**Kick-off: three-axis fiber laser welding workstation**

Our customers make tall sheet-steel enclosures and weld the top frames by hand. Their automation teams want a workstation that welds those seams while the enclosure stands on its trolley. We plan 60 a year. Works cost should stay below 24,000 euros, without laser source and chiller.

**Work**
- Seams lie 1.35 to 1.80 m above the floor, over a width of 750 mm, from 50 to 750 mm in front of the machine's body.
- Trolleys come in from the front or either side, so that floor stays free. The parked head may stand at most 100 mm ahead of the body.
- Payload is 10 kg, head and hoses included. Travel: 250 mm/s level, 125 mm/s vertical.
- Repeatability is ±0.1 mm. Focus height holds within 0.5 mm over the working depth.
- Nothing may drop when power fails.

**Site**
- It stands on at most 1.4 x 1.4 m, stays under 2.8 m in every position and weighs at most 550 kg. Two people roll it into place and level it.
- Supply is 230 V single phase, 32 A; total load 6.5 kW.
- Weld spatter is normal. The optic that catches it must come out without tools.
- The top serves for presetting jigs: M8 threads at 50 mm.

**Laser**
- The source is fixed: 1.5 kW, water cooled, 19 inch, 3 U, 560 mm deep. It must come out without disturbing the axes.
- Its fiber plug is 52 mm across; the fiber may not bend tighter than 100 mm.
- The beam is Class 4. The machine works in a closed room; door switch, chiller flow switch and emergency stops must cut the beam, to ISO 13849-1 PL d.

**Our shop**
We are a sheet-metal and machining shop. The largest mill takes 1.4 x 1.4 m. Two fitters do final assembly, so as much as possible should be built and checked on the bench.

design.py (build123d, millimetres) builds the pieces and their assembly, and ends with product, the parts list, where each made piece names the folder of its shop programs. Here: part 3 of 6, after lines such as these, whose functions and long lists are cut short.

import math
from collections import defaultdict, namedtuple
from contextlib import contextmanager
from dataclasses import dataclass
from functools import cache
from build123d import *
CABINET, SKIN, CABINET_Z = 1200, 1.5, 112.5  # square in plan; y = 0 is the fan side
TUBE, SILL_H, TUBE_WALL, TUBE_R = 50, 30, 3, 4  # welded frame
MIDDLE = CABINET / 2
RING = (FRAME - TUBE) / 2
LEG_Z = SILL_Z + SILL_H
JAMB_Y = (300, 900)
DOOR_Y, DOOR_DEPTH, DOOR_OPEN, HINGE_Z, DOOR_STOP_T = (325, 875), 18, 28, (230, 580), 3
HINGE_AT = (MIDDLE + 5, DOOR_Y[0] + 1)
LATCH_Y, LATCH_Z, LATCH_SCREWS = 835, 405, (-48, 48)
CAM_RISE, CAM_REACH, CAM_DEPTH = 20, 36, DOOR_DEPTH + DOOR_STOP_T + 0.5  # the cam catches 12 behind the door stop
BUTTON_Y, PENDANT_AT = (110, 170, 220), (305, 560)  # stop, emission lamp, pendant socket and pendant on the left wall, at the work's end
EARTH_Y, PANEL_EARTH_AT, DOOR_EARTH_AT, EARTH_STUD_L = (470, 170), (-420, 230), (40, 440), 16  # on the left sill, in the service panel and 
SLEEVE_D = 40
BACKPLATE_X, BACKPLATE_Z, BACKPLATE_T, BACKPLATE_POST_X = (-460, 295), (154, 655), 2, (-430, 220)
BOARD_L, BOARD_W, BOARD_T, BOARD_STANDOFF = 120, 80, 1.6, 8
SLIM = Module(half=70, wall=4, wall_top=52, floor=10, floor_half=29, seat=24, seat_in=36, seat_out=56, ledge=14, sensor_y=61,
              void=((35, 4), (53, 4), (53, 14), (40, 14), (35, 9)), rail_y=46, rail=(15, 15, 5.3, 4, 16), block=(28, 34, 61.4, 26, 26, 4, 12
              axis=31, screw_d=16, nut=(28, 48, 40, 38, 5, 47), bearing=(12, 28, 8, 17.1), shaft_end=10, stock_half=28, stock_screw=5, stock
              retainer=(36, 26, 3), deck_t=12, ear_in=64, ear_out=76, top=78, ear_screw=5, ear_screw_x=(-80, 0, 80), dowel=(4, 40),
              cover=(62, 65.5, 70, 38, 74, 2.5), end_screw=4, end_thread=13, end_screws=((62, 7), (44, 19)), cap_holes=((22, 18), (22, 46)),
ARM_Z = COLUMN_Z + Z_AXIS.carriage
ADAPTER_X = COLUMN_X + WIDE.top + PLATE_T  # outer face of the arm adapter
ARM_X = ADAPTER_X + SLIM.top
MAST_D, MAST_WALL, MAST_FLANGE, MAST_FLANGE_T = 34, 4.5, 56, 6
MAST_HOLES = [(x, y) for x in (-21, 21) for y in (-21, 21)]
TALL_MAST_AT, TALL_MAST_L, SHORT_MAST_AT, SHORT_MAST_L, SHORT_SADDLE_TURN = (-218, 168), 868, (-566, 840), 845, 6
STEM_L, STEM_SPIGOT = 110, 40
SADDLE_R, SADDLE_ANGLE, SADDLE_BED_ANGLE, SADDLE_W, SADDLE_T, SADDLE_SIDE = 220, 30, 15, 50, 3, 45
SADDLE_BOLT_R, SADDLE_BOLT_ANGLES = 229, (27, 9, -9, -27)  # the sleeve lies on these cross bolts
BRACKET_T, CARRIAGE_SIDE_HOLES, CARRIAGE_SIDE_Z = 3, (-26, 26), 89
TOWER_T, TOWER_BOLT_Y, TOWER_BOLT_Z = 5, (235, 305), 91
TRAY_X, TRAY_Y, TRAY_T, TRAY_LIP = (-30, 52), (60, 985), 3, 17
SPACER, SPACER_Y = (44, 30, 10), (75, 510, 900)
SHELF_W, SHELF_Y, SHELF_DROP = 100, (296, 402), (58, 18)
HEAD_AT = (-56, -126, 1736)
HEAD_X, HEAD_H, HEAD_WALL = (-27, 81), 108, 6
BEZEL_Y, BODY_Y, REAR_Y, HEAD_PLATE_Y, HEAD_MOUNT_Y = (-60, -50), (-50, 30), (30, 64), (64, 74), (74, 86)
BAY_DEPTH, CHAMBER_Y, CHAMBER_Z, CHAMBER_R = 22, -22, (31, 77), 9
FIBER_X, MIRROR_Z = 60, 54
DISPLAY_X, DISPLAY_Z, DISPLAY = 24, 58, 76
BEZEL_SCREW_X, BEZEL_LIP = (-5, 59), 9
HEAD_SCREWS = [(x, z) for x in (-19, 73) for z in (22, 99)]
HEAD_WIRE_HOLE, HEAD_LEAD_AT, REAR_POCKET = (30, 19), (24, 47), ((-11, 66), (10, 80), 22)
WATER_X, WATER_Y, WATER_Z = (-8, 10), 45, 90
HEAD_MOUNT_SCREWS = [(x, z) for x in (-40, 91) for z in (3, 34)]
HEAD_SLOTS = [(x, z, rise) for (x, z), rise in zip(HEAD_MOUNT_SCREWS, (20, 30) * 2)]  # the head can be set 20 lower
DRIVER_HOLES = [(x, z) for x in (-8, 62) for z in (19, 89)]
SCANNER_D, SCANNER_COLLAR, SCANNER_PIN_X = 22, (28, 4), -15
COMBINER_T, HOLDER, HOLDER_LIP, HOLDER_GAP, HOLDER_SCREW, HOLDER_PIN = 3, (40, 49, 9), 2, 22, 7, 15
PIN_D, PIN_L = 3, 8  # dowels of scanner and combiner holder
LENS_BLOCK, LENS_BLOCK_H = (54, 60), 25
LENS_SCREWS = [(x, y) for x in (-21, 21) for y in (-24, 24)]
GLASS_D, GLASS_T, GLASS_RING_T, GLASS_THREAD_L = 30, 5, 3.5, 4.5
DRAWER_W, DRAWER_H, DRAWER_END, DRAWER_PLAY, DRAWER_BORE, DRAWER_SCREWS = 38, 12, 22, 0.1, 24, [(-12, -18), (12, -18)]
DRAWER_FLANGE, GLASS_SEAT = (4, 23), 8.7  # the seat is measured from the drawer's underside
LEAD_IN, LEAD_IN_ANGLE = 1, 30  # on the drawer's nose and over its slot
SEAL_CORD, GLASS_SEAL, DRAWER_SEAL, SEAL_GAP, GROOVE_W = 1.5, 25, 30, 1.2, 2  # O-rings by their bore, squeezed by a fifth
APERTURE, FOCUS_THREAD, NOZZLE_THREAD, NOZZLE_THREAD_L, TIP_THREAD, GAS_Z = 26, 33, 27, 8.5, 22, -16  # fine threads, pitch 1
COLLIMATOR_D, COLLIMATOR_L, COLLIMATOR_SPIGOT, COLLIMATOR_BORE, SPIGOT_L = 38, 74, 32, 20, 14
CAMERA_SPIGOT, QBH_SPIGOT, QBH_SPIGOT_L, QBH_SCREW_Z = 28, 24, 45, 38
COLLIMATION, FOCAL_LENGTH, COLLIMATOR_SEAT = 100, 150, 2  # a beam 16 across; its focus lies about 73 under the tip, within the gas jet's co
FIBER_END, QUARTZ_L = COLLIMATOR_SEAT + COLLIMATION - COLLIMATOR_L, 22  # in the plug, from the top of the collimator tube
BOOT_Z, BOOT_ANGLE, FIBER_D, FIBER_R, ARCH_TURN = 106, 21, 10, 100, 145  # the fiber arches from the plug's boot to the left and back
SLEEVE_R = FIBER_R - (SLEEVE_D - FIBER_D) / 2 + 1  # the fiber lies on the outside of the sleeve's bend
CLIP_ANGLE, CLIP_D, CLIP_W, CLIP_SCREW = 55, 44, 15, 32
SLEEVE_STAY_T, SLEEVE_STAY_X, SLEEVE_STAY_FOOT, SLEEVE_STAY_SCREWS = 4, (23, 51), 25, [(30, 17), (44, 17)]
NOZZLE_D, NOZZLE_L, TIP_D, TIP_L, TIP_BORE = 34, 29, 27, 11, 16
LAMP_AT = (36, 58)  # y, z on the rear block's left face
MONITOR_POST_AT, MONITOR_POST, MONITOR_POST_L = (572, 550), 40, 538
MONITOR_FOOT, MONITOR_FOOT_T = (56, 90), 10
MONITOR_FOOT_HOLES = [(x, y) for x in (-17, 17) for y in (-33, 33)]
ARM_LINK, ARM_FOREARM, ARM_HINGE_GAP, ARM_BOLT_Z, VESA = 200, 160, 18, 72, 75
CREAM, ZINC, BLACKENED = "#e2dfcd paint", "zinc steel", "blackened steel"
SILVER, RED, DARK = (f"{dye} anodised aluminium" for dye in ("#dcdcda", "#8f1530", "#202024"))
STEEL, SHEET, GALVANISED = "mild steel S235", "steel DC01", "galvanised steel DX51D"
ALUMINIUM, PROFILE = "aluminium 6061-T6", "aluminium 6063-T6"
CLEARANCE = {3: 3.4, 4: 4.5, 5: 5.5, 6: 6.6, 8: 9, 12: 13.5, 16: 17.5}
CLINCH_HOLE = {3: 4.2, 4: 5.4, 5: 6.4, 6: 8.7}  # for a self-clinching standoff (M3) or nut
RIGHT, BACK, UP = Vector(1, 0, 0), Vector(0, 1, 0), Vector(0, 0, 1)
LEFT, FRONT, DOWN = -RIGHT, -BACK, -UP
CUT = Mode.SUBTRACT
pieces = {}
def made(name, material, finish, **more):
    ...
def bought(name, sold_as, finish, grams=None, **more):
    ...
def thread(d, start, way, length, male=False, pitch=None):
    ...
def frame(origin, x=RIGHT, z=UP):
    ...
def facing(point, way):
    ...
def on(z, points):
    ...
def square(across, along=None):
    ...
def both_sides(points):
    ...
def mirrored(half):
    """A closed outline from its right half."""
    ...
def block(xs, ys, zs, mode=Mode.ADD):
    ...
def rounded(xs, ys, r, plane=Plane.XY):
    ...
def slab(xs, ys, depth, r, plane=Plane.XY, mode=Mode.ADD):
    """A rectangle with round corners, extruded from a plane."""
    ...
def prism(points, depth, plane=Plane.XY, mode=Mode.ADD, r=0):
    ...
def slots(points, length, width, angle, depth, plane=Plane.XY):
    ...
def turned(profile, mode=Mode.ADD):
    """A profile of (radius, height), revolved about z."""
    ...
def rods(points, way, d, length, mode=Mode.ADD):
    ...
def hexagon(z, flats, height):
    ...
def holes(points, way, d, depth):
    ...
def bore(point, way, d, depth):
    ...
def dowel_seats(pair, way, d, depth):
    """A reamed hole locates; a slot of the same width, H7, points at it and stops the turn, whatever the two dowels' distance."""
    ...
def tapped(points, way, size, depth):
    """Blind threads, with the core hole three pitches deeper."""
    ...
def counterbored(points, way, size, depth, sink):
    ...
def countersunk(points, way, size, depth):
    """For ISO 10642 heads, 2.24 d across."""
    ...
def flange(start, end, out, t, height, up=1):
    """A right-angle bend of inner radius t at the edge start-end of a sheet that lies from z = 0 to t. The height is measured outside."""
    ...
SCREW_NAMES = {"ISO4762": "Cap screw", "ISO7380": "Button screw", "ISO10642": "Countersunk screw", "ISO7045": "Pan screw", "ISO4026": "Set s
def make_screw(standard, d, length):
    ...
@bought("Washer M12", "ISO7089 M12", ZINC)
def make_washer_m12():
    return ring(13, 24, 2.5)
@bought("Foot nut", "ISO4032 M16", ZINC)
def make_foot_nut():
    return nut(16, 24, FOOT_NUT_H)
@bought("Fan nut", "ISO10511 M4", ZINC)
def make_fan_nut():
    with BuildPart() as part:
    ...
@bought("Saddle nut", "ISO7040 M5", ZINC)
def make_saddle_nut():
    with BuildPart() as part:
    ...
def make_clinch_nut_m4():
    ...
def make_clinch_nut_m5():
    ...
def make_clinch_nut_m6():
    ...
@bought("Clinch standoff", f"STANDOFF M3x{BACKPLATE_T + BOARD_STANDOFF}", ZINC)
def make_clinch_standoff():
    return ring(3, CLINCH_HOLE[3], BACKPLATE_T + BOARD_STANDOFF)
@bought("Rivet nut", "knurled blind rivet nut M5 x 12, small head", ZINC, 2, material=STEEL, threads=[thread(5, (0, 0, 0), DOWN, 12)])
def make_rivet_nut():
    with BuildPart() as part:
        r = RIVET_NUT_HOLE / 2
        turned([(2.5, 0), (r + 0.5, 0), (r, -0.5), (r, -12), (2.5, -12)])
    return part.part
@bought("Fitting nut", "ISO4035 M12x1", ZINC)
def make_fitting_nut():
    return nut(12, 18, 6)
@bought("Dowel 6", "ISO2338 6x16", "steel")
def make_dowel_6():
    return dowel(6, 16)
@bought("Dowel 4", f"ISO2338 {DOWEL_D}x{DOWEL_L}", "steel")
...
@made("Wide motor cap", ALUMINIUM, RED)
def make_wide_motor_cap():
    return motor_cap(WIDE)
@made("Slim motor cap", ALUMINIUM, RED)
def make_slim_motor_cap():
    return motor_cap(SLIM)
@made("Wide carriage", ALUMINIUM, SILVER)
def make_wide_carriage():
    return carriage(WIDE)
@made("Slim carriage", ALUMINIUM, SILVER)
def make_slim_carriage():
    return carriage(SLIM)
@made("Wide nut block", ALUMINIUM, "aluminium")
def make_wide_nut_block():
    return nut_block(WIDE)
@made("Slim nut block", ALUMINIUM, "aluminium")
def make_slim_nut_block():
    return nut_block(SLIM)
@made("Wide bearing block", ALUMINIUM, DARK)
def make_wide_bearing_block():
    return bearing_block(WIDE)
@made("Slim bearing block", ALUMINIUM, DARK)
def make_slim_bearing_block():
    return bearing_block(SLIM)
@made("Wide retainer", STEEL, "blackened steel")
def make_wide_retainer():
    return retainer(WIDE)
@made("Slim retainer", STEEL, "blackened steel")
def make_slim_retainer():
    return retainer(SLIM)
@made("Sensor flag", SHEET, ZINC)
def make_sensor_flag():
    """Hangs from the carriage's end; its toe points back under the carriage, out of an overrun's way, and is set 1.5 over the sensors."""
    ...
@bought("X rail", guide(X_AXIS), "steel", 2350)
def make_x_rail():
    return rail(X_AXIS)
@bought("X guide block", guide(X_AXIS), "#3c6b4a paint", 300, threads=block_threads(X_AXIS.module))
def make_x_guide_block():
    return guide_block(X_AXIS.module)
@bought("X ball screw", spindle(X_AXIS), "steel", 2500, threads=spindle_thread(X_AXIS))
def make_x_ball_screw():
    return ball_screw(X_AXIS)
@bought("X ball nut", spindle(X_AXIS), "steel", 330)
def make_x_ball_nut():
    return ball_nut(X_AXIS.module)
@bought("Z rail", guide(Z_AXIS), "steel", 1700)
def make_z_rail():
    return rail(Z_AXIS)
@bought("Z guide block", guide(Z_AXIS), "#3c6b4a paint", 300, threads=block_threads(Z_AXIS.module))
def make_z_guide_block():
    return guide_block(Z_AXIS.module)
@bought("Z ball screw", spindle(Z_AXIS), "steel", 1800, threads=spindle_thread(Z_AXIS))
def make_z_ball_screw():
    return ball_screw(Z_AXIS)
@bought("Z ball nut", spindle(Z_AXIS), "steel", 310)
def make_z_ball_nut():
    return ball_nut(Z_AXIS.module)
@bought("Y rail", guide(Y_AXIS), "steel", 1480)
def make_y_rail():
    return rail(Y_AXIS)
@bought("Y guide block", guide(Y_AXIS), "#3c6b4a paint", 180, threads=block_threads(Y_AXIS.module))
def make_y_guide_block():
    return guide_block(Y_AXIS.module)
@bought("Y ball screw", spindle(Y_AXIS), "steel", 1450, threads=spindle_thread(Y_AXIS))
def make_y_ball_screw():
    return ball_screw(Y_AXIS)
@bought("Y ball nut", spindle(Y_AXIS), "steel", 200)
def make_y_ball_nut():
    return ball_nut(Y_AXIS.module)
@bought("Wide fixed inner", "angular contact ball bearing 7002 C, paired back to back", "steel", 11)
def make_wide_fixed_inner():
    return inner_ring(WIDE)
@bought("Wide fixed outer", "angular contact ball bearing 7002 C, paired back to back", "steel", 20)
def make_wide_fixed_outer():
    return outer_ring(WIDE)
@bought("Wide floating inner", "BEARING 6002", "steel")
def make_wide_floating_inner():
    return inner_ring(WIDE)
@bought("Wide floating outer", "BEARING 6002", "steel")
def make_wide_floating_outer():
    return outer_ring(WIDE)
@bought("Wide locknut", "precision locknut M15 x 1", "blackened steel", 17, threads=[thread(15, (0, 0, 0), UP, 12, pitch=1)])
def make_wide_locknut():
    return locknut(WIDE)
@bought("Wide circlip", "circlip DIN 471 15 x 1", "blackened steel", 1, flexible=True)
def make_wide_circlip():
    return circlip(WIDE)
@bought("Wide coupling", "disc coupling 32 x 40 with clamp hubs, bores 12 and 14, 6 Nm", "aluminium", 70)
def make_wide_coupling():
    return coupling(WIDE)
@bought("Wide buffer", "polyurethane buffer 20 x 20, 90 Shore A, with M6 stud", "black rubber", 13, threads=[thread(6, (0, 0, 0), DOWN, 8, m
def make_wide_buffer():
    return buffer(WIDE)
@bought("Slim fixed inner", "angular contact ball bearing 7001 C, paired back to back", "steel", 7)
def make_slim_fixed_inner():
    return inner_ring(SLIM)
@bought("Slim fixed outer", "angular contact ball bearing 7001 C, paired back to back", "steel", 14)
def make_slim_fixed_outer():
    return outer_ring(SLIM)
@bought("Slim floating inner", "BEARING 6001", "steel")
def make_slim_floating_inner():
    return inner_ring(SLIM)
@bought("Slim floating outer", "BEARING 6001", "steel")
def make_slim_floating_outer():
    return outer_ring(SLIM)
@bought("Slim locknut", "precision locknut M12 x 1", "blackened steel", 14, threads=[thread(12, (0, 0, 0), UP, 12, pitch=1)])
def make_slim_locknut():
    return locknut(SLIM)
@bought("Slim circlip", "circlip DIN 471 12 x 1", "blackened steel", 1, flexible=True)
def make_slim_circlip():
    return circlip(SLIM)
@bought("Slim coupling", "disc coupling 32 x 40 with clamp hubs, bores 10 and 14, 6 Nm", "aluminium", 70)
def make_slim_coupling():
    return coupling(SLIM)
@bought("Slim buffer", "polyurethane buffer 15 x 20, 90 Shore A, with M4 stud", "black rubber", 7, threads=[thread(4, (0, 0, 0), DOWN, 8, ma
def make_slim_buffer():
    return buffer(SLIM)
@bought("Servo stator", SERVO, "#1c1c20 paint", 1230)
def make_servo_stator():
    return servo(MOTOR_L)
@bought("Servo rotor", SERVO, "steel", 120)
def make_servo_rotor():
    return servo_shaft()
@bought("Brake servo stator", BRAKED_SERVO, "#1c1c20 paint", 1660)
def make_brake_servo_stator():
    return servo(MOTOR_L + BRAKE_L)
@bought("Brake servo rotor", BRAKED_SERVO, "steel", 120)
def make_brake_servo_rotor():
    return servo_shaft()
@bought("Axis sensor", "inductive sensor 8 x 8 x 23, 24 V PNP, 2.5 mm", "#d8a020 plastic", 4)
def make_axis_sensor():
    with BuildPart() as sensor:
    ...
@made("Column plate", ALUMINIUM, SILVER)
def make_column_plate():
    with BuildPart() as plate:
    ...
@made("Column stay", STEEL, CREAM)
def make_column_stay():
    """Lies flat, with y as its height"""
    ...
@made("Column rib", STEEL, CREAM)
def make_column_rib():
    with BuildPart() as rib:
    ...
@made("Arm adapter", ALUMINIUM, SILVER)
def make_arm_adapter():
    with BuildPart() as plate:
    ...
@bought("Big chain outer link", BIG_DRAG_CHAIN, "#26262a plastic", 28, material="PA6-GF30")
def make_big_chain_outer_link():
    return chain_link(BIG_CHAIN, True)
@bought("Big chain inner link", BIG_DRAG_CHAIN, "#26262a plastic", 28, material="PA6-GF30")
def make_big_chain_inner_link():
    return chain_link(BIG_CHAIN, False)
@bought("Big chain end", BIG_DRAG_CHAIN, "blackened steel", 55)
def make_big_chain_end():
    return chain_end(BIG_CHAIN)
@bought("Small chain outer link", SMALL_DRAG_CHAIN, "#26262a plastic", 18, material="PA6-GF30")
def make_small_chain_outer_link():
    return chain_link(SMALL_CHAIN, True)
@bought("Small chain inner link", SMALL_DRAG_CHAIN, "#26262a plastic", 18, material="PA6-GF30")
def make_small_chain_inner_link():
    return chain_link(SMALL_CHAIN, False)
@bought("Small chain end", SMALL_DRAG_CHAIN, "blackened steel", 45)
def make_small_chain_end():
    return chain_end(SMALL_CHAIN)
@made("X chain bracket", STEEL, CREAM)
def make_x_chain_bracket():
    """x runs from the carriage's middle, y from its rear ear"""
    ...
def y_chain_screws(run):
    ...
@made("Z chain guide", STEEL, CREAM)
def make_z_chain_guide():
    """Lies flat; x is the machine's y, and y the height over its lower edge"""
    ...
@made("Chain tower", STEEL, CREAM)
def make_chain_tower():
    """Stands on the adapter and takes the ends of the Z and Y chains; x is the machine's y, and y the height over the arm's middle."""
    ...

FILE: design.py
@made("Chain shelf", STEEL, CREAM)
def make_chain_shelf():
    """x runs from the tower, y from the gusset that is folded down at its front."""
    with BuildPart() as shelf:
        t = BRACKET_T
        block((0, SHELF_W), (2 * t, SHELF_Y[1] - SHELF_Y[0]), (0, t))
        flange((0, 2 * t), (SHELF_W, 2 * t), FRONT, t, SHELF_DROP[0], up=-1)
        prism([(8, t - SHELF_DROP[0]), (SHELF_W, t - SHELF_DROP[0]), (SHELF_W, t - SHELF_DROP[1])], t, Plane.XZ.offset(-t), CUT)
        holes([(x - ADAPTER_X - TOWER_T, y - SHELF_Y[0], 0) for x, y in y_chain_screws(1)], UP, CLINCH_HOLE[5], t)
    return shelf.part


TRAY_SCREWS = [(ARM_X - TRAY_SCREW_Z, y + k) for y in SPACER_Y for k in (-8, 8)]


@made("Chain tray", STEEL, CREAM)
def make_chain_tray():
    with BuildPart() as part:
        t = TRAY_T
        block((TRAY_X[0] + 2 * t, TRAY_X[1] - 2 * t), TRAY_Y, (0, t))
        for x, out in ((TRAY_X[0] + 2 * t, LEFT), (TRAY_X[1] - 2 * t, RIGHT)):
            flange((x, TRAY_Y[0]), (x, TRAY_Y[1]), out, t, TRAY_LIP)
        countersunk(on(t, TRAY_SCREWS), DOWN, 4, t)
        holes(on(0, y_chain_screws(0)), UP, CLINCH_HOLE[5], t)
    return part.part


@made("Tray spacer", ALUMINIUM, SILVER)
def make_tray_spacer():
    with BuildPart() as spacer:
        block((-SPACER[0] + TRAY_SCREW_Z, TRAY_SCREW_Z), (-SPACER[1] / 2, SPACER[1] / 2), (0, SPACER[2]))
        holes([(0, k, 0) for k in (-8, 8)], UP, CLEARANCE[4], SPACER[2])
    return spacer.part


# ================================================================ cable masts
MAST_BORE = MAST_D - 2 * MAST_WALL


def mast(length):
    with BuildPart() as tube:
        rods([(0, 0, 0)], UP, MAST_D, length)
        holes([(0, 0, 0)], UP, MAST_BORE, length)
        holes([(0, MAST_D / 2, length - STEM_SPIGOT / 2)], FRONT, 5, MAST_WALL + 1)  # set screw
    return tube.part


@made("Tall mast", STEEL, CREAM)
def make_tall_mast():
    return mast(TALL_MAST_L)


@made("Short mast", STEEL, CREAM)
def make_short_mast():
    return mast(SHORT_MAST_L)


@made("Mast flange", STEEL, CREAM)
def make_mast_flange():
    with BuildPart() as plate:
        slab((-MAST_FLANGE / 2, MAST_FLANGE / 2), (-MAST_FLANGE / 2, MAST_FLANGE / 2), MAST_FLANGE_T, 6)
        holes(on(0, MAST_HOLES), UP, CLEARANCE[5], MAST_FLANGE_T)
        holes([(0, 0, 0)], UP, 10, MAST_FLANGE_T)  # vent and drain
    return plate.part


STEM_FIT, STEM_BORE = MAST_BORE - 0.4, 18


@made("Saddle stem", STEEL, CREAM)
def make_saddle_stem():
    with BuildPart() as stem:
        r, fit = MAST_D / 2, STEM_FIT / 2
        turned([(STEM_BORE / 2, -STEM_SPIGOT), (fit - 1, -STEM_SPIGOT), (fit, 1 - STEM_SPIGOT), (fit, 0), (r - 1, 0), (r, 1), (r, STEM_L), (STEM_BORE / 2, STEM_L)])
    return stem.part


def saddle_sector(inner, outer, angle):
    """A piece of ring that arches over the origin, which lies on the saddle's underside."""
    with BuildSketch() as sector:
        with Locations((0, -SADDLE_R)):
            Circle(outer)
            Circle(inner, mode=CUT)
        reach = 2 * outer * math.tan(math.radians(angle))
        Polygon((0, -SADDLE_R), (reach, 2 * outer - SADDLE_R), (-reach, 2 * outer - SADDLE_R), align=None, mode=Mode.INTERSECT)
    return sector.sketch


def on_saddle(r, angles, z=0):
    return [Vector(0, r, z).rotate(Axis.Z, -angle) + FRONT * SADDLE_R for angle in angles]


@made("Saddle bed", STEEL, CREAM)
def make_saddle_bed():
    with BuildPart() as bed:
        extrude(saddle_sector(SADDLE_R, SADDLE_R + SADDLE_T, SADDLE_BED_ANGLE), SADDLE_W / 2, both=True)
    return bed.part

@made("Saddle cheek", STEEL, CREAM)
def make_saddle_cheek():
    with BuildPart() as cheek:
        extrude(saddle_sector(SADDLE_R, SADDLE_R + SADDLE_SIDE, SADDLE_ANGLE), SADDLE_T)
        fillet(cheek.edges().filter_by(Axis.Z), 5)
        holes(on_saddle(SADDLE_BOLT_R, SADDLE_BOLT_ANGLES), UP, CLEARANCE[5], SADDLE_T)
        holes(on_saddle(SADDLE_R + SADDLE_SIDE - 10, (-18, 18)), UP, 6.5, SADDLE_T)  # for cable ties
    return cheek.part


# ================================================================ welding head
def head_slab(ys, r=1.5):
    slab(HEAD_X, (0, HEAD_H), ys[1] - ys[0], r, Plane.XZ.offset(-ys[1]))


def at_y(y, points):
    return [(x, y, z) for x, z in points]


BAY_X, BAY_Z = (HEAD_X[0] + HEAD_WALL, HEAD_X[1] - HEAD_WALL), (HEAD_WALL, HEAD_H - HEAD_WALL)
BAY_FLOOR = BODY_Y[0] + BAY_DEPTH
BEZEL_SCREWS = [(x, BODY_Y[0] + 5) for x in BEZEL_SCREW_X]
SPIGOT_SCREW_Z = HEAD_H - SPIGOT_L / 2


@made("Head body", ALUMINIUM, SILVER)
def make_head_body():
    with BuildPart() as body:
        head_slab(BODY_Y)
        slab(BAY_X, BAY_Z, BAY_DEPTH, 7, Plane.XZ.offset(-BAY_FLOOR), CUT)  # wiring bay
        slab((HEAD_X[0] + 4, BAY_X[1]), CHAMBER_Z, BODY_Y[1] - CHAMBER_Y, CHAMBER_R, Plane.XZ.offset(-BODY_Y[1]), CUT)  # mirror chamber
        for x, d in ((0, CAMERA_SPIGOT), (FIBER_X, COLLIMATOR_SPIGOT)):
            bore((x, 0, HEAD_H), DOWN, d, SPIGOT_L + 1)
            holes([(x, 0, HEAD_H)], DOWN, 22, HEAD_H - CHAMBER_Z[1] + CHAMBER_R)  # runs out through the chamber's round corner
        holes([(0, 0, 0)], UP, 24, CHAMBER_Z[0])
        holes([(HEAD_X[0], 0, SPIGOT_SCREW_Z)], RIGHT, 4, -HEAD_X[0])
        holes([(HEAD_X[1], 0, SPIGOT_SCREW_Z)], LEFT, 4, HEAD_X[1] - FIBER_X)
        tapped(on(0, LENS_SCREWS), UP, 4, 11)
        tapped(at_y(BODY_Y[1], HEAD_SCREWS), FRONT, 5, 11)
        tapped(at_y(BAY_FLOOR, DRIVER_HOLES), BACK, 3, 7)
        holes(at_y(BODY_Y[1], [HEAD_WIRE_HOLE]), FRONT, 9, BODY_Y[1] - BAY_FLOOR)
        countersunk(on(HEAD_H, BEZEL_SCREWS), DOWN, 3, HEAD_WALL)
        countersunk(on(0, BEZEL_SCREWS), UP, 3, HEAD_WALL)
    return body.part


@made("Head bezel", ALUMINIUM, SILVER)
def make_head_bezel():
    with BuildPart() as bezel:
        head_slab(BEZEL_Y, 3)
        chamfer(bezel.faces().sort_by(Axis.Y)[0].edges(), 2)
        for z in (BAY_Z[0] + 0.1, BAY_Z[1] - 6.1):  # lips that enter the bay
            block((BAY_X[0] + 8, BAY_X[1] - 8), (BEZEL_Y[1], BEZEL_Y[1] + BEZEL_LIP), (z, z + 6))
            holes(on(z, BEZEL_SCREWS), UP, 3, 6)
        for half, depth in ((DISPLAY / 2, 3), (DISPLAY / 2 - 4, 10)):
            slab((DISPLAY_X - half, DISPLAY_X + half), (DISPLAY_Z - half, DISPLAY_Z + half), depth, 3.5, Plane.XZ.offset(-BEZEL_Y[0] - depth), CUT)
    return bezel.part


SLANT = Vector(1, 0, 1).normalized()  # both mirrors lie along it
COMBINER_SEAT = HOLDER[2] - HOLDER_LIP  # the mirror's face, from the holder's back
HOLDER_PLACE = frame((0, 0, MIRROR_Z), SLANT, SLANT.cross(FRONT)) * Pos(0, 0, -COMBINER_SEAT)


def holder_end(x):
    return [(side * x, -REAR_Y[0], HOLDER[2] / 2) for side in (-1, 1)]


HOLDER_SCREWS, HOLDER_PINS = ([(HOLDER_PLACE * Pos(p)).position for p in holder_end(x)] for x in (HOLDER_SCREW, HOLDER_PIN))
HEAD_PINS = [*HOLDER_PINS, Vector(FIBER_X + SCANNER_PIN_X, REAR_Y[0], MIRROR_Z)]
ARCH_WAY = RIGHT.rotate(Axis.Z, ARCH_TURN)
SLEEVE_STAY_PLACE = frame((FIBER_X, 0, HEAD_H), ARCH_WAY, ARCH_WAY.cross(UP)) * Pos(0, 0, CLIP_D / 2)
REAR_FLOOR = REAR_Y[1] - REAR_POCKET[2]


def rear_pocket():
    return rounded(*REAR_POCKET[:2], 7, Plane.XZ.offset(-REAR_Y[1]))


@made("Rear block", ALUMINIUM, SILVER)
def make_rear_block():
    """Closes the mirror chamber and takes the cooling water. Its dowels set both mirrors to 45 degrees; the scanner's offset trims the rest"""
    with BuildPart() as rear:
        depth = REAR_Y[1] - REAR_Y[0]
        head_slab(REAR_Y)
        extrude(rear_pocket(), REAR_POCKET[2], dir=FRONT, mode=CUT)
        holes([(FIBER_X, REAR_Y[1], MIRROR_Z)], FRONT, SCANNER_D + 6, REAR_POCKET[2])
        holes([(FIBER_X, REAR_Y[0], MIRROR_Z)], BACK, SCANNER_D, depth)
        holes([(HEAD_X[1], REAR_Y[0] + 6, MIRROR_Z)], LEFT, 4, HEAD_X[1] - FIBER_X)
        holes(at_y(REAR_Y[0], HEAD_SCREWS), BACK, CLEARANCE[5], depth)
        holes(at_y(REAR_Y[0], [HEAD_WIRE_HOLE]), BACK, 9, depth)
        holes([(p.X, REAR_Y[0], p.Z) for p in HOLDER_SCREWS], BACK, CLEARANCE[3], REAR_FLOOR - REAR_Y[0])
        holes(HEAD_PINS, BACK, PIN_D, PIN_L / 2 + 1)
        tapped([(SLEEVE_STAY_PLACE * Pos(x, 0, z)).position for x, z in SLEEVE_STAY_SCREWS], DOWN, 5, 10)
        holes([(*HEAD_LEAD_AT, HEAD_H)], DOWN, 9, HEAD_H - REAR_POCKET[1][1] + 1)
        for start, way, length in [*(((x, WATER_Y, HEAD_H), DOWN, HEAD_H - WATER_Z + 3) for x in WATER_X), ((HEAD_X[0], WATER_Y, WATER_Z), RIGHT, WATER_X[1] - HEAD_X[0] + 3)]:
            holes([start], way, 4.2, length)
            with Locations(facing(Vector(start) + way * length, way)):  # the drill's point
                Cone(2.1, 0, 1.26, align=(Align.CENTER, Align.CENTER, Align.MIN), mode=CUT)
            holes([start], way, 5, 8)
        tapped([(HEAD_X[0], *LAMP_AT)], RIGHT, 6, 8)
    return rear.part


def glass_cell(z, seat):
    """The thread for a glass ring, and the bore that centres the glass, from the underside at z."""
    for d, depth in ((GLASS_D + 0.1, seat), (FOCUS_THREAD - 1, GLASS_THREAD_L + 1.5), (FOCUS_THREAD, GLASS_THREAD_L)):
        holes([(0, 0, z)], UP, d, depth)


@made("Combiner holder", ALUMINIUM, DARK, threads=[thread(FOCUS_THREAD, (0, 0, 0), UP, GLASS_THREAD_L, pitch=1)])
def make_combiner_holder():
    """y = 0 is the beam's plane, and the end toward -y is dowelled to the rear block. A ring holds the mirror on two ledges beside the beam"""
    with BuildPart() as holder:
        width, length, t = HOLDER
        block((-width / 2, width / 2), (-REAR_Y[0], length - REAR_Y[0]), (0, t))
        holes([(0, 0, 0)], UP, APERTURE, t)
        glass_cell(0, COMBINER_SEAT)
        block((-width / 2, width / 2), (-HOLDER_GAP / 2, HOLDER_GAP / 2), (COMBINER_SEAT, t), CUT)
        tapped(holder_end(HOLDER_SCREW), BACK, 3, 6)
        dowel_seats(holder_end(HOLDER_PIN), BACK, PIN_D, PIN_L / 2 + 1)
    return holder.part


def arch(angle, r=FIBER_R):
    """A point of the arch over the fiber's plug, from the top of the collimator tube, and the way that it runs there."""
    sin, cos = math.sin(math.radians(angle)), math.cos(math.radians(angle))
    return ARCH_WAY * (FIBER_R - r * cos) + UP * (BOOT_Z + r * sin), ARCH_WAY * sin + UP * cos


def on_stay(r):
    """A point of the clip's middle plane, on the sleeve stay."""
    point = arch(CLIP_ANGLE, r)[0]
    return point.dot(ARCH_WAY), point.Z + COLLIMATOR_L


@made("Sleeve stay", STEEL, "#1c1c20 paint")
def make_sleeve_stay():
    """Stands on the rear block and takes the sleeve's weight and drag off the fiber's plug; x runs along the arch, and y up"""
    with BuildPart() as stay:
        t, (near, far), (x, y) = SLEEVE_STAY_T, SLEEVE_STAY_X, on_stay(SLEEVE_R - CLIP_SCREW)
        prism([(near, 2 * t), (far, 2 * t), (far, y / 2), (x + 12, y - 10), (x + 12, y + 12), (x - 16, y + 12), (near, y / 2)], t)
        fillet(stay.edges().filter_by(Axis.Z).group_by(Axis.Y)[-1], 6)
        flange((near, 2 * t), (far, 2 * t), FRONT, t, SLEEVE_STAY_FOOT)
        holes([(a, 0, z) for a, z in SLEEVE_STAY_SCREWS], BACK, CLEARANCE[5], t)
        holes([(x, y, 0)], UP, 5, t)
    return stay.part


@made("Head plate", ALUMINIUM, SILVER)
def make_head_plate():
    with BuildPart() as plate:
        t, back = HEAD_PLATE_Y[1] - HEAD_PLATE_Y[0], Plane.XZ.offset(-HEAD_PLATE_Y[1])
        prism([(-49, -8), (100, -8), (100, 74), (HEAD_X[1], 88), (HEAD_X[1], HEAD_H), (HEAD_X[0], HEAD_H), (HEAD_X[0], 88), (-49, 74)], t, back, r=6)
        counterbored(at_y(HEAD_PLATE_Y[1], HEAD_SCREWS), FRONT, 5, t, 5.5)
        for x, z, rise in HEAD_SLOTS:
            slots([(x, z + rise / 2)], rise + CLEARANCE[6], CLEARANCE[6], 90, t, back)
    return plate.part


CAP_SCREWS = [(ARM_X - z - HEAD_AT[0], ARM_Z + y - HEAD_AT[2]) for y, z in both_sides(SLIM.cap_holes)]


@made("Head mount", ALUMINIUM, SILVER)
def make_head_mount():
    with BuildPart() as mount:
        t, back = HEAD_MOUNT_Y[1] - HEAD_MOUNT_Y[0], Plane.XZ.offset(-HEAD_MOUNT_Y[1])
        prism([(-56, -36), (99, -36), (99, -10), (118, -10), (118, 32), (99, 32), (99, 72), (-56, 72)], t, back, r=6)
        counterbored(at_y(HEAD_MOUNT_Y[0], CAP_SCREWS), BACK, 5, t, 5.5)
        holes(at_y(HEAD_MOUNT_Y[0], HEAD_MOUNT_SCREWS), BACK, 6, t)
        holes(at_y(HEAD_MOUNT_Y[0], [(109, 4), (109, 20), (58, -29), (78, -17)]), BACK, 4, t)  # for a wire feeder
    return mount.part


def lens_slab():
    slab((-LENS_BLOCK[0] / 2, LENS_BLOCK[0] / 2), (-LENS_BLOCK[1] / 2, LENS_BLOCK[1] / 2), LENS_BLOCK_H, 2, Plane.XY.offset(-LENS_BLOCK_H))
    holes([(0, 0, 0)], DOWN, APERTURE, LENS_BLOCK_H)


LEAD_IN_L = LEAD_IN / math.tan(math.radians(LEAD_IN_ANGLE))


def bevel(x, z, inward, up):
    """A lead-in on an edge that runs along y; the piece lies that way from it in x and in z."""
    prism([(x, z), (x + inward * LEAD_IN_L, z), (x, z + up * LEAD_IN)], LENS_BLOCK[1], Plane.XZ.offset(-LENS_BLOCK[1] / 2), CUT)


@made("Lens block", ALUMINIUM, SILVER, threads=[thread(FOCUS_THREAD, (0, 0, 0), DOWN, 8.5, pitch=1)])
def make_lens_block():
    with BuildPart() as part:
        lens_slab()
        for d, depth in ((GLASS_D + 0.1, 16), (FOCUS_THREAD - 1, 10.5), (FOCUS_THREAD, 8.5)):
            holes([(0, 0, 0)], DOWN, d, depth)
        holes(on(0, LENS_SCREWS), DOWN, CLEARANCE[4], LENS_BLOCK_H)
        bevel(-LENS_BLOCK[0] / 2, -LENS_BLOCK_H, 1, 1)  # leads the drawer and its seal in
    return part.part


def drawer_channel():
    return rounded((-LENS_BLOCK[0], DRAWER_END), (-DRAWER_W / 2, DRAWER_W / 2), 6)


@made("Window block", ALUMINIUM, SILVER, threads=[thread(NOZZLE_THREAD, (0, 0, -LENS_BLOCK_H), UP, NOZZLE_THREAD_L, pitch=1)])
def make_window_block():
    with BuildPart() as part:
        lens_slab()
        extrude(drawer_channel(), DRAWER_H, dir=DOWN, mode=CUT)
        holes([(0, 0, -LENS_BLOCK_H)], UP, NOZZLE_THREAD, NOZZLE_THREAD_L)
        counterbored(on(-LENS_BLOCK_H, LENS_SCREWS), UP, 4, LENS_BLOCK_H, 7)
        tapped([(-LENS_BLOCK[0] / 2, y, z) for y, z in DRAWER_SCREWS], RIGHT, 3, 6)
        holes([(0, LENS_BLOCK[1] / 2, GAS_Z)], FRONT, 4.2, LENS_BLOCK[1] / 2)
        holes([(0, LENS_BLOCK[1] / 2, GAS_Z)], FRONT, 5, 8)
    return part.part


DRAWER_NOSE = DRAWER_END - 2 * DRAWER_PLAY


@made("Glass drawer", ALUMINIUM, RED, threads=[thread(FOCUS_THREAD, (0, 0, -DRAWER_H), UP, GLASS_THREAD_L, pitch=1)])
def make_glass_drawer():
    """z = 0 is the lens block's underside. A ring presses the glass up on one O-ring; the other seals the drawer to the lens block"""
    with BuildPart() as drawer:
        half, face, top = DRAWER_W / 2 - DRAWER_PLAY, -LENS_BLOCK[0] / 2, -DRAWER_PLAY
        slab((face - 12, DRAWER_NOSE), (-half, half), DRAWER_H + top, 6.5, Plane.XY.offset(-DRAWER_H))
        block((face - 12, face), (-half, half), (-DRAWER_H, 0), CUT)
        block((face - DRAWER_FLANGE[0], face), (-half, half), (-DRAWER_FLANGE[1], top))
        bevel(DRAWER_NOSE, top, -1, -1)
        bevel(DRAWER_NOSE, -DRAWER_H, -1, 1)
        holes([(0, 0, 0)], DOWN, DRAWER_BORE, DRAWER_H)
        glass_cell(-DRAWER_H, GLASS_SEAT)
        holes([(0, 0, -DRAWER_H)], UP, GLASS_SEAL + 2 * SEAL_CORD, GLASS_SEAT + SEAL_GAP)
        turned([(DRAWER_SEAL / 2, 0), (DRAWER_SEAL / 2, -SEAL_GAP), (DRAWER_SEAL / 2 + GROOVE_W, -SEAL_GAP), (DRAWER_SEAL / 2 + GROOVE_W, 0)], CUT)
        holes([(face, y, z) for y, z in DRAWER_SCREWS], LEFT, CLEARANCE[3], DRAWER_FLANGE[0])
    return drawer.part


@made("Collimator tube", ALUMINIUM, SILVER, threads=[thread(NOZZLE_THREAD, (0, 0, -SPIGOT_L), UP, 8, pitch=1)])
def make_collimator_tube():
    with BuildPart() as tube:
        r, fit, low, seat, socket = COLLIMATOR_D / 2, COLLIMATOR_SPIGOT / 2 - 0.02, -SPIGOT_L, 12.75, QBH_SPIGOT / 2
        floor = COLLIMATOR_L - QBH_SPIGOT_L - 1
        turned([(NOZZLE_THREAD / 2, low), (fit - 0.5, low), (fit, low + 0.5), (fit, 0), (r, 0), (r, COLLIMATOR_L - 2), (r - 2, COLLIMATOR_L),
                (socket + 0.5, COLLIMATOR_L), (socket, COLLIMATOR_L - 0.5), (socket, floor), (COLLIMATOR_BORE / 2, floor), (COLLIMATOR_BORE / 2, COLLIMATOR_SEAT), (seat, COLLIMATOR_SEAT), (seat, low + 10.5),
                (NOZZLE_THREAD / 2 - 0.5, low + 10.5), (NOZZLE_THREAD / 2 - 0.5, low + 8), (NOZZLE_THREAD / 2, low + 8)])
        holes([(0, -r, QBH_SCREW_Z)], BACK, 4, r)
    return tube.part


def stub_thread(d):
    """Profile of a threaded stub of pitch 1, 7 long, from its tip down to the shoulder."""
    return [(d / 2 - 0.7, 7), (d / 2, 6.3), (d / 2, 2), (d / 2 - 0.8, 2), (d / 2 - 0.8, 0)]


@made("Nozzle", ALUMINIUM, "aluminium",
      threads=[thread(NOZZLE_THREAD, (0, 0, 7), DOWN, 5, True, 1), thread(TIP_THREAD, (0, 0, -NOZZLE_L), UP, 9, pitch=1)])
def make_nozzle():
    with BuildPart() as nozzle:
        r, core = NOZZLE_D / 2, TIP_THREAD / 2 - 0.5
        turned([(core, 7), *stub_thread(NOZZLE_THREAD), (r, 0), (r, 1 - NOZZLE_L), (r - 1, -NOZZLE_L), (TIP_THREAD / 2, -NOZZLE_L), (TIP_THREAD / 2, 9 - NOZZLE_L), (core, 9 - NOZZLE_L)])
    return nozzle.part


@made("Nozzle tip", ALUMINIUM, "polished aluminium", threads=[thread(TIP_THREAD, (0, 0, 7), DOWN, 5, True, 1)])
def make_nozzle_tip():
    with BuildPart() as tip:
        r = TIP_D / 2
        turned([(TIP_BORE / 2, 7), *stub_thread(TIP_THREAD), (r, 0), (r, 1 - TIP_L), (r - 1, -TIP_L), (TIP_BORE / 2, -TIP_L)])
    return tip.part


# ---------------------------------------------------------------- bought parts of the head
def lens(d, edge):
    with BuildPart() as glass:
        with BuildSketch(Plane.XZ):
            with BuildLine():
                Polyline((0, edge + 1), (0, 0), (d / 2, 0), (d / 2, edge), (d / 2 - 3, edge))
                ThreePointArc((d / 2 - 3, edge), (d / 4 - 1.5, edge + 0.75), (0, edge + 1))
            make_face()
        revolve(axis=Axis.Z)
    return glass.part


def disc(d, t):
    with BuildPart() as glass:
        rods([(0, 0, 0)], UP, d, t)
    return glass.part


def lens_ring(size, lens_d):
    """Its nose stands on z = 0."""
    with BuildPart() as part:
        turned([(lens_d / 2 - 2, 0), (lens_d / 2 - 0.2, 0), (lens_d / 2 - 0.2, 3.5), (size / 2, 3.5), (size / 2, 8.5), (lens_d / 2 - 2, 8.5)])
    return part.part


@bought("Collimating lens", f"fused silica collimating lens 25.4, f {COLLIMATION}, coated for 1080 nm", "clear", 6, material="glass")
def make_collimating_lens():
    return lens(25.4, 5)


@bought("Focus lens", f"fused silica focus lens 30, f {FOCAL_LENGTH}, coated for 1080 nm", "clear", 10, material="glass")
def make_focus_lens():
    return lens(GLASS_D, 5)


@bought("Protective glass", "fused silica protective glass 30 x 5", "clear", 8, material="glass")
def make_protective_glass():
    return disc(GLASS_D, GLASS_T)


@bought("Combiner", "dichroic mirror 30 x 3, 45 degrees, reflects 1080 nm", "clear", 5, material="glass")
def make_combiner():
    return disc(GLASS_D, COMBINER_T)


@bought("Glass ring", "flat retaining ring M33 x 1 for 30 mm optics, with PTFE face", "brass", 8, threads=[thread(FOCUS_THREAD, (0, 0, 0), UP, GLASS_RING_T, True, 1)])
def make_glass_ring():
    with BuildPart() as part:
        rods([(0, 0, 0)], UP, FOCUS_THREAD, GLASS_RING_T)
        holes([(0, 0, 0)], UP, GLASS_D - 3, GLASS_RING_T)
        block((-GLASS_D / 2, GLASS_D / 2), (-0.75, 0.75), (0, 1), CUT)  # for the key
    return part.part


def o_ring(inside):
    with BuildPart() as part:
        Torus((inside + SEAL_CORD) / 2, SEAL_CORD / 2)
    return part.part


@bought("Glass seal", f"ORING {GLASS_SEAL}x{SEAL_CORD}", "black rubber", material="rubber FKM")
def make_glass_seal():
    return o_ring(GLASS_SEAL)


@bought("Drawer seal", f"ORING {DRAWER_SEAL}x{SEAL_CORD}", "black rubber", material="rubber FKM")
def make_drawer_seal():
    return o_ring(DRAWER_SEAL)


@bought("Thumb screw", "knurled thumb screw DIN 653 M3 x 8", "steel", 3, threads=[thread(3, (0, 0, 0), DOWN, 8, True)])
def make_thumb_screw():
    with BuildPart() as screw:
        turned([(0, -8), (1.2, -8), (1.5, -7.7), (1.5, 0), (5.7, 0), (6, 0.3), (6, 2.2), (5.7, 2.5), (0, 2.5)])
    return screw.part


@bought("Sleeve clip", f"rubber-lined P-clip DIN 3016, {SLEEVE_D} x {CLIP_W}", "black rubber", 18, material=STEEL)
def make_sleeve_clip():
    """Its foot lies on z = 0 with the screw at the origin, and the sleeve runs along y."""
    with BuildPart() as clip:
        middle = (CLIP_SCREW, -CLIP_W / 2, CLIP_D / 2)
        rods([middle], BACK, CLIP_D, CLIP_W)
        block((-7, CLIP_SCREW), (-CLIP_W / 2, CLIP_W / 2), (0, 2))
        holes([middle], BACK, SLEEVE_D + 1, CLIP_W)
        holes([(0, 0, 0)], UP, CLEARANCE[5], 2)
    return clip.part


@bought("Collimator ring", "lens retaining ring M27 x 1", "brass", 9, threads=[thread(NOZZLE_THREAD, (0, 0, 3.5), UP, 5, True, 1)])
def make_collimator_ring():
    return lens_ring(NOZZLE_THREAD, 25.4)


@bought("Focus ring", "lens retaining ring M33 x 1", "brass", 14, threads=[thread(FOCUS_THREAD, (0, 0, 3.5), UP, 5, True, 1)])
def make_focus_ring():
    return lens_ring(FOCUS_THREAD, GLASS_D)


SCANNER, QBH = "galvanometer scanner 22 mm with mirror and pinned collar, 15 V 2 A", "QBH fiber connector, water cooled, socket and plug"


@bought("Scanner", SCANNER, "#202024 paint", 120)
def make_scanner():
    with BuildPart() as scanner:
        rods([(0, 16, 0)], BACK, SCANNER_D - 0.02, 38)
        rods([(0, 11, 0)], BACK, 6, 5)
        d, t = SCANNER_COLLAR
        rods([(0, REAR_Y[0], 0)], FRONT, d, t)
        rods([(SCANNER_PIN_X, REAR_Y[0], 0)], FRONT, 8, t)
        holes([(SCANNER_PIN_X, REAR_Y[0], 0)], FRONT, PIN_D, t)
    return scanner.part


@bought("Scanner mirror", SCANNER, "chrome", 3)
def make_scanner_mirror():
    with BuildPart() as mirror:
        slab((-15, 15), (-11, 11), 2, 4, Plane.XY.offset(-2))  # at 45 degrees it shows the beam 21 x 22
    return mirror.part


@bought("Fiber socket", QBH, "aluminium", 180)
def make_fiber_socket():
    with BuildPart() as socket:
        fit = QBH_SPIGOT / 2 - 0.02
        turned([(8, -QBH_SPIGOT_L), (fit, -QBH_SPIGOT_L), (fit, 0), (16, 0), (16, 5), (13, 7), (13, 26), (14, 27), (14, 34), (8, 34)])
    return socket.part


@bought("Fiber plug", QBH, "#d8dce0 paint", 320)
def make_fiber_plug():
    with BuildPart() as plug:
        turned([(0, FIBER_END - QUARTZ_L), (8, FIBER_END - QUARTZ_L), (8, 34), (12, 34), (12, 78), (11, 79), (11, BOOT_Z), (0, BOOT_Z)])
        with BuildSketch(Plane.XY.offset(BOOT_Z)):
            Circle(10.5)
        revolve(axis=Axis(ARCH_WAY * FIBER_R + UP * BOOT_Z, UP.cross(ARCH_WAY)), revolution_arc=BOOT_ANGLE)
        for angle in (1, 8, 15):  # the boot's ribs
            point, way = arch(angle)
            rods([point], way, 25, 8)
        for side in (-1, 1):  # water elbows
            rods([(side * 10, 0, 42)], RIGHT * side, 9, 14)
            rods([(side * 21, 0, 36)], UP, 10, 22)
    return plug.part


C_MOUNT = (25.4, 0.794)  # 1"-32


@bought("Camera lens", "C-mount zoom lens, 38 mm barrel, with 1080 nm filter", "#1c1c20 paint", 190, threads=[thread(C_MOUNT[0], (0, 0, 74), DOWN, 4, True, C_MOUNT[1])])
def make_camera_lens():
    with BuildPart() as barrel:
        fit = CAMERA_SPIGOT / 2 - 0.02
        turned([(10, -SPIGOT_L), (fit, -SPIGOT_L), (fit, 0), (20, 0), (20, 16), (18, 20), (18, 46), (19.5, 47), (19.5, 57), (17, 58), (17, 62), (20, 62), (20, 66),
                (15, 67), (15, 70), (C_MOUNT[0] / 2, 70), (C_MOUNT[0] / 2, 74), (10, 74)])
        for angle in (200, 290):  # thumb screws
            way = RIGHT.rotate(Axis.Z, angle)
            rods([way * 17 + UP * 26], way, 7, 8)
    return barrel.part


@bought("Camera", "industrial camera with crosshair, C-mount, 24 V 3 W", "#d81e32 paint", 210, threads=[thread(C_MOUNT[0], (0, 0, 0), UP, 6, pitch=C_MOUNT[1])])
def make_camera():
    with BuildPart() as camera:
        slab((-25, 25), (-32, 34), 50, 3)
        holes([(0, 0, 0)], UP, C_MOUNT[0], 6)
        holes([(x, -32, z) for x in (-8, 5) for z in (13, 41)], BACK, 3.5, 2)
        rods([(14, -8, 50)], UP, 14, 18)
        rods([(-12, -8, 50)], UP, 9, 12)
    return camera.part


@bought("Display", "touch display 3.5 inch, 5 V 1 W", "#eeeee6 plastic", 45)
def make_display():
    with BuildPart() as display:
        for half, z, t in ((DISPLAY / 2 - 0.1, -2.5, 2.5), (DISPLAY / 2 - 5, -7.5, 5)):
            slab((-half, half), (-half, half), t, 3.5, Plane.XY.offset(z))
    return display.part


@bought("Scanner driver", "scanner driver board with display port, 24 V 2 A", "green plastic", 70)
def make_scanner_driver():
    with BuildPart() as board:
        block((-14, 68), (14, 94), (0, BOARD_T))
        holes(on(0, DRIVER_HOLES), UP, 3.2, BOARD_T)
        block((22, 38), (14, 27), (0, BOARD_T), CUT)  # for the leads
        for xs, ys, high in (((-10, 0), (30, 76), 8), ((8, 22), (44, 58), 3), ((30, 44), (62, 84), 7), ((52, 64), (30, 54), 8), ((52, 64), (60, 80), 6)):
            block(xs, ys, (BOARD_T, BOARD_T + high))
    return board.part


@bought("Hose fitting", "push-in fitting for 6 mm tube, M5 with sealing ring", "chrome", 8, threads=[thread(5, (0, 0, 0), DOWN, 4, True)])
def make_hose_fitting():
    with BuildPart() as fitting:
        hexagon(0, 10, 6)
        rods([(0, 0, -4)], UP, 5, 4)
        rods([(0, 0, 6)], UP, 10, 10)
        holes([(0, 0, -4)], UP, 2.5, 10)
        holes([(0, 0, 6)], UP, 6.1, 10)
    return fitting.part


@bought("Water plug", "blanking plug M5 with sealing ring", "chrome", 2, material="brass", threads=[thread(5, (0, 0, 0), DOWN, 5, True)])
def make_water_plug():
    with BuildPart() as plug:
        hexagon(0, 8, 3.5)
        rods([(0, 0, 0)], DOWN, 5, 5)
    return plug.part


LAMP = "gooseneck spot lamp, blue LED, 24 V 3 W, M6 stud"
LAMP_NECK = [(-12, 0, 0), (-54, -16, 14), (-96, -36, 22), (-134, -50, 5), (-147, -56, -24), (-136, -60, -50), (-118, -63, -65)]
LAMP_AIM = Vector(46, -8, -30).normalized()


@bought("Lamp neck", LAMP, "chrome", 70, threads=[thread(6, (0, 0, 0), RIGHT, 6, True)])
def make_lamp_neck():
    with BuildPart() as neck:
        with BuildLine() as path:
            Spline(*LAMP_NECK, tangents=(LEFT, LAMP_AIM))
        with BuildSketch(Plane(LAMP_NECK[0], z_dir=LEFT)):
            Circle(3.5)
        sweep(path=path.line)
        rods([(0, 0, 0)], LEFT, 11, 13)
        rods([(0, 0, 0)], RIGHT, 6, 6)
    return neck.part


@bought("Lamp head", LAMP, "#7fb8e8 paint", 60)
def make_lamp_head():
    with BuildPart() as head:
        turned([(0, 0), (5, 0), (6, 10), (11, 14), (11, 46), (13, 48), (13, 60), (11, 60), (10, 58), (0, 58)])
    return head.part


# ================================================================ monitors
def post_section():
    """A 40 x 40 profile with four 8 mm T-slots."""
    half = MONITOR_POST / 2
    side = [(-half + 2, -half), (-4.1, -half), (-4.1, 4 - half), (-10, 4 - half), (-10, 7 - half), (-4.5, -7.5), (4.5, -7.5), (10, 7 - half), (10, 4 - half),
            (4.1, 4 - half), (4.1, -half), (half - 2, -half)]
    return [p for turn in (lambda x, y: (x, y), lambda x, y: (-y, x), lambda x, y: (-x, -y), lambda x, y: (y, -x)) for p in (turn(*q) for q in side)]


@made("Monitor post", PROFILE, "aluminium")
def make_monitor_post():
    with BuildPart() as post:
        prism(post_section(), MONITOR_POST_L)
        tapped([(0, 0, 0)], UP, 8, 20)
    return post.part


@made("Monitor foot", ALUMINIUM, "aluminium")
def make_monitor_foot():
    with BuildPart() as foot:
        slab((-MONITOR_FOOT[0] / 2, MONITOR_FOOT[0] / 2), (-MONITOR_FOOT[1] / 2, MONITOR_FOOT[1] / 2), MONITOR_FOOT_T, 3)
        holes(on(0, MONITOR_FOOT_HOLES), UP, CLEARANCE[6], MONITOR_FOOT_T)
        countersunk([(0, 0, 0)], UP, 8, MONITOR_FOOT_T)
    return foot.part


@bought("T-nut", "T-slot nut M6 for an 8 mm slot", ZINC, 9, threads=[thread(6, (0, 0, 3), DOWN, 8)])
def make_t_nut():
    with BuildPart() as part:
        prism(mirrored([(7.5, -5), (9, -3), (9, 0), (3.9, 0), (3.9, 3)]), 20, Plane.XZ.offset(-10))
        holes([(0, 0, 3)], DOWN, 6, 8)
    return part.part


MONITOR_ARM = "folding monitor arm with friction hinges, VESA 75, 8 kg"


@bought("Arm bracket", MONITOR_ARM, "aluminium", 130)
def make_arm_bracket():
    with BuildPart() as bracket:
        block((-ARM_HINGE_GAP, 5 - ARM_HINGE_GAP), (-18, 18), (-85, 85))
        for z, high in ((-58, 16), (-14, 28), (42, 16)):
            rods([(0, 0, z)], UP, 18, high)
            block((5 - ARM_HINGE_GAP, 0), (-8, 8), (z, z + high))
        holes([(-ARM_HINGE_GAP, 0, z) for z in (-ARM_BOLT_Z, ARM_BOLT_Z)], RIGHT, CLEARANCE[6], 5)
    return bracket.part


@bought("Arm link", MONITOR_ARM, "aluminium", 260)
def make_arm_link():
    with BuildPart() as link:
        for z in (-42, 14):
            rods([(0, 0, z)], UP, 16, 28)
            block((0, ARM_LINK), (-6, 6), (z + 2, z + 26))
        rods([(ARM_LINK, 0, -42)], UP, 16, 84)
    return link.part


@bought("Arm forearm", MONITOR_ARM, "aluminium", 110)
def make_arm_forearm():
    with BuildPart() as forearm:
        rods([(0, 0, 42), (ARM_FOREARM, 0, 42)], UP, 16, 14)
        block((0, ARM_FOREARM), (-6, 6), (43, 55))
    return forearm.part


ARM_HEAD = (38, 14)  # middle of the VESA plate: behind and above the wrist


@bought("Arm head", MONITOR_ARM, "aluminium", 140)
def make_arm_head():
    with BuildPart() as head:
        y, z = ARM_HEAD
        rods([(0, 0, -8)], UP, 18, 50)
        block((-12, 12), (0, y - 3), (z - 14, z + 14))
        with BuildSketch(Plane.XZ.offset(-y)):
            with Locations((0, z)):
                Circle(28)
                for angle in (45, 135):
                    SlotOverall(160, 18, rotation=angle)
        extrude(amount=3)
        holes([(a, y, z + b) for a, b in square(VESA) + square(100)], FRONT, CLEARANCE[4], 3)
    return head.part


def monitor(width, height, depth, rise=0):
    """Its back lies on z = 0, with the screen toward -z; its middle is so far above the VESA holes."""
    with BuildPart() as part:
        def outline(inset, r, z):
            return rounded((inset - width / 2, width / 2 - inset), (rise + inset - height / 2, rise + height / 2 - inset), r, Plane.XY.offset(z))

        extrude(outline(0, 8, -depth), 18, dir=UP)
        loft([outline(5, 12, 18 - depth), outline(3 * (depth - 29), 12, 0)])
        extrude(outline(15, 1, -depth), 2, dir=UP, mode=CUT)
        holes(on(0, square(VESA)), DOWN, 4, 9)
    return part.part


VESA_THREADS = [thread(4, p, DOWN, 9) for p in on(0, square(VESA))]


@bought("Touch monitor", "touch monitor 15 inch, 24 V 20 W, VESA 75", "#1e1e22 plastic", 3200, threads=VESA_THREADS)
def make_touch_monitor():
    return monitor(350, 275, 44)


@bought("Camera monitor", "camera monitor 8 inch, 24 V 8 W, VESA 75", "#141416 plastic", 800, threads=VESA_THREADS)
def make_camera_monitor():
    return monitor(196, 128, 32, 10)  # low enough for the touch monitor to swing over it


# ================================================================ assembly: every copy with its place, body and step
places, bodies, joins, benches = defaultdict(list), defaultdict(list), [], [[]]
solids = {}


def lay(make, ats, body="frame"):
    names = []
    for at in ats if isinstance(ats, list) else [ats]:
        places[make.piece].append(at)
        names.append(f"{make.piece}-{len(places[make.piece])}")
        solids[names[-1]] = (at, make)
    bodies[body] += names
    return names


def step(names, way, travel):
    benches[-1].append({"put": list(names), "from": [round(v, 4) for v in way], "travel": travel} if benches[-1] else {"put": list(names)})
    return names


def put(make, ats, way=UP, travel=60, body="frame"):
    return step(lay(make, ats, body), way, travel)


@contextmanager
def aside(name, way, travel):
    """What is built on the bench first, and goes on as one."""
    benches.append([])
    yield
    steps = benches.pop()
    benches[-1].append({"group": name, "steps": steps})
    step(["@" + name], way, travel)


def turn(at, way):
    return (at * Pos(way)).position - at.position

def fasten(standard, d, length, at, points, way, body="frame", finish=ZINC, travel=0):
    """Screws whose heads bear at the points, and whose shanks go that way. In the modules and on all that they move, they go in with threadlocker."""
    make = lambda: make_screw(standard, d, length)
    make.piece = f"{SCREW_NAMES[standard]} M{d}x{length}" + " black" * (finish == BLACKENED)
    pieces.setdefault(make.piece, {"bought": f"{standard} M{d}x{length}", "finish": finish})
    return put(make, [at * facing(p, -way) for p in points], -turn(at, way), travel or length + 2, body)


def join(kind, first, second):
    joins.extend([a, b, kind] for a, b in zip(first, second * len(first) if len(second) == 1 else second))


CLINCH_NUTS = {4: make_clinch_nut_m4, 5: make_clinch_nut_m5, 6: make_clinch_nut_m6}


def clinch(size, sheet, at, points, way, body="frame"):
    """Self-clinching nuts that stand that way on the sheet."""
    join("press", put(CLINCH_NUTS[size], [at * facing(p, way) for p in points], turn(at, way), 8, body), sheet)


def weld(new, old):
    """Welds each new copy to those of the old ones that it lies against."""
    boxes = {name: (solids[name][0] * solids[name][1]()).bounding_box() for name in new + old}
    for a in new:
        for b in old:
            shared = sorted(min(p, q) - max(r, s) for p, q, r, s in zip(boxes[a].max, boxes[b].max, boxes[a].min, boxes[b].min))
            if abs(shared[0]) < 0.05 and shared[1] > 2:
                joins.append([a, b, "weld"])
    return new


def front_face(y, x=0):
    return frame((x, y, 0), RIGHT, FRONT)


LEFT_WALL, RIGHT_WALL = frame((SKIN - MIDDLE, MIDDLE, 0), FRONT, LEFT), frame((MIDDLE - SKIN, MIDDLE, 0), BACK, RIGHT)
REAR_WALL = frame((0, CABINET - SKIN, 0), LEFT, BACK)
PENDANT_PLACE = LEFT_WALL * Pos(MIDDLE - PENDANT_AT[0], PENDANT_AT[1], SKIN)
CORNERS = [(sx, sy) for sy in (-1, 1) for sx in (-1, 1)]
BACKPLATE_Y = JAMB_Y[0] - TUBE / 2 - BACKPLATE_T  # its face
OPENED = Pos(*HINGE_AT, 0) * Rot(0, 0, -DOOR_OPEN)
DOOR_PLACE = OPENED * frame((MIDDLE - SKIN - HINGE_AT[0], 0, 0), BACK, RIGHT)
LATCH_PLACE = DOOR_PLACE * Pos(LATCH_Y - HINGE_AT[1], LATCH_Z, SKIN)
CAM_PLACE = LATCH_PLACE * Pos(0, CAM_RISE)
SILL_STUDS = [Pos(-RING, y, LEG_Z) for y in EARTH_Y]
JAMB_STUD, DOOR_STUD = facing((RING - TUBE / 2, JAMB_Y[0], DOOR_EARTH_AT[1]), LEFT), DOOR_PLACE * facing((*DOOR_EARTH_AT, 0), DOWN)
PANEL_STUD = front_face(SKIN) * facing((*PANEL_EARTH_AT, 0), DOWN)
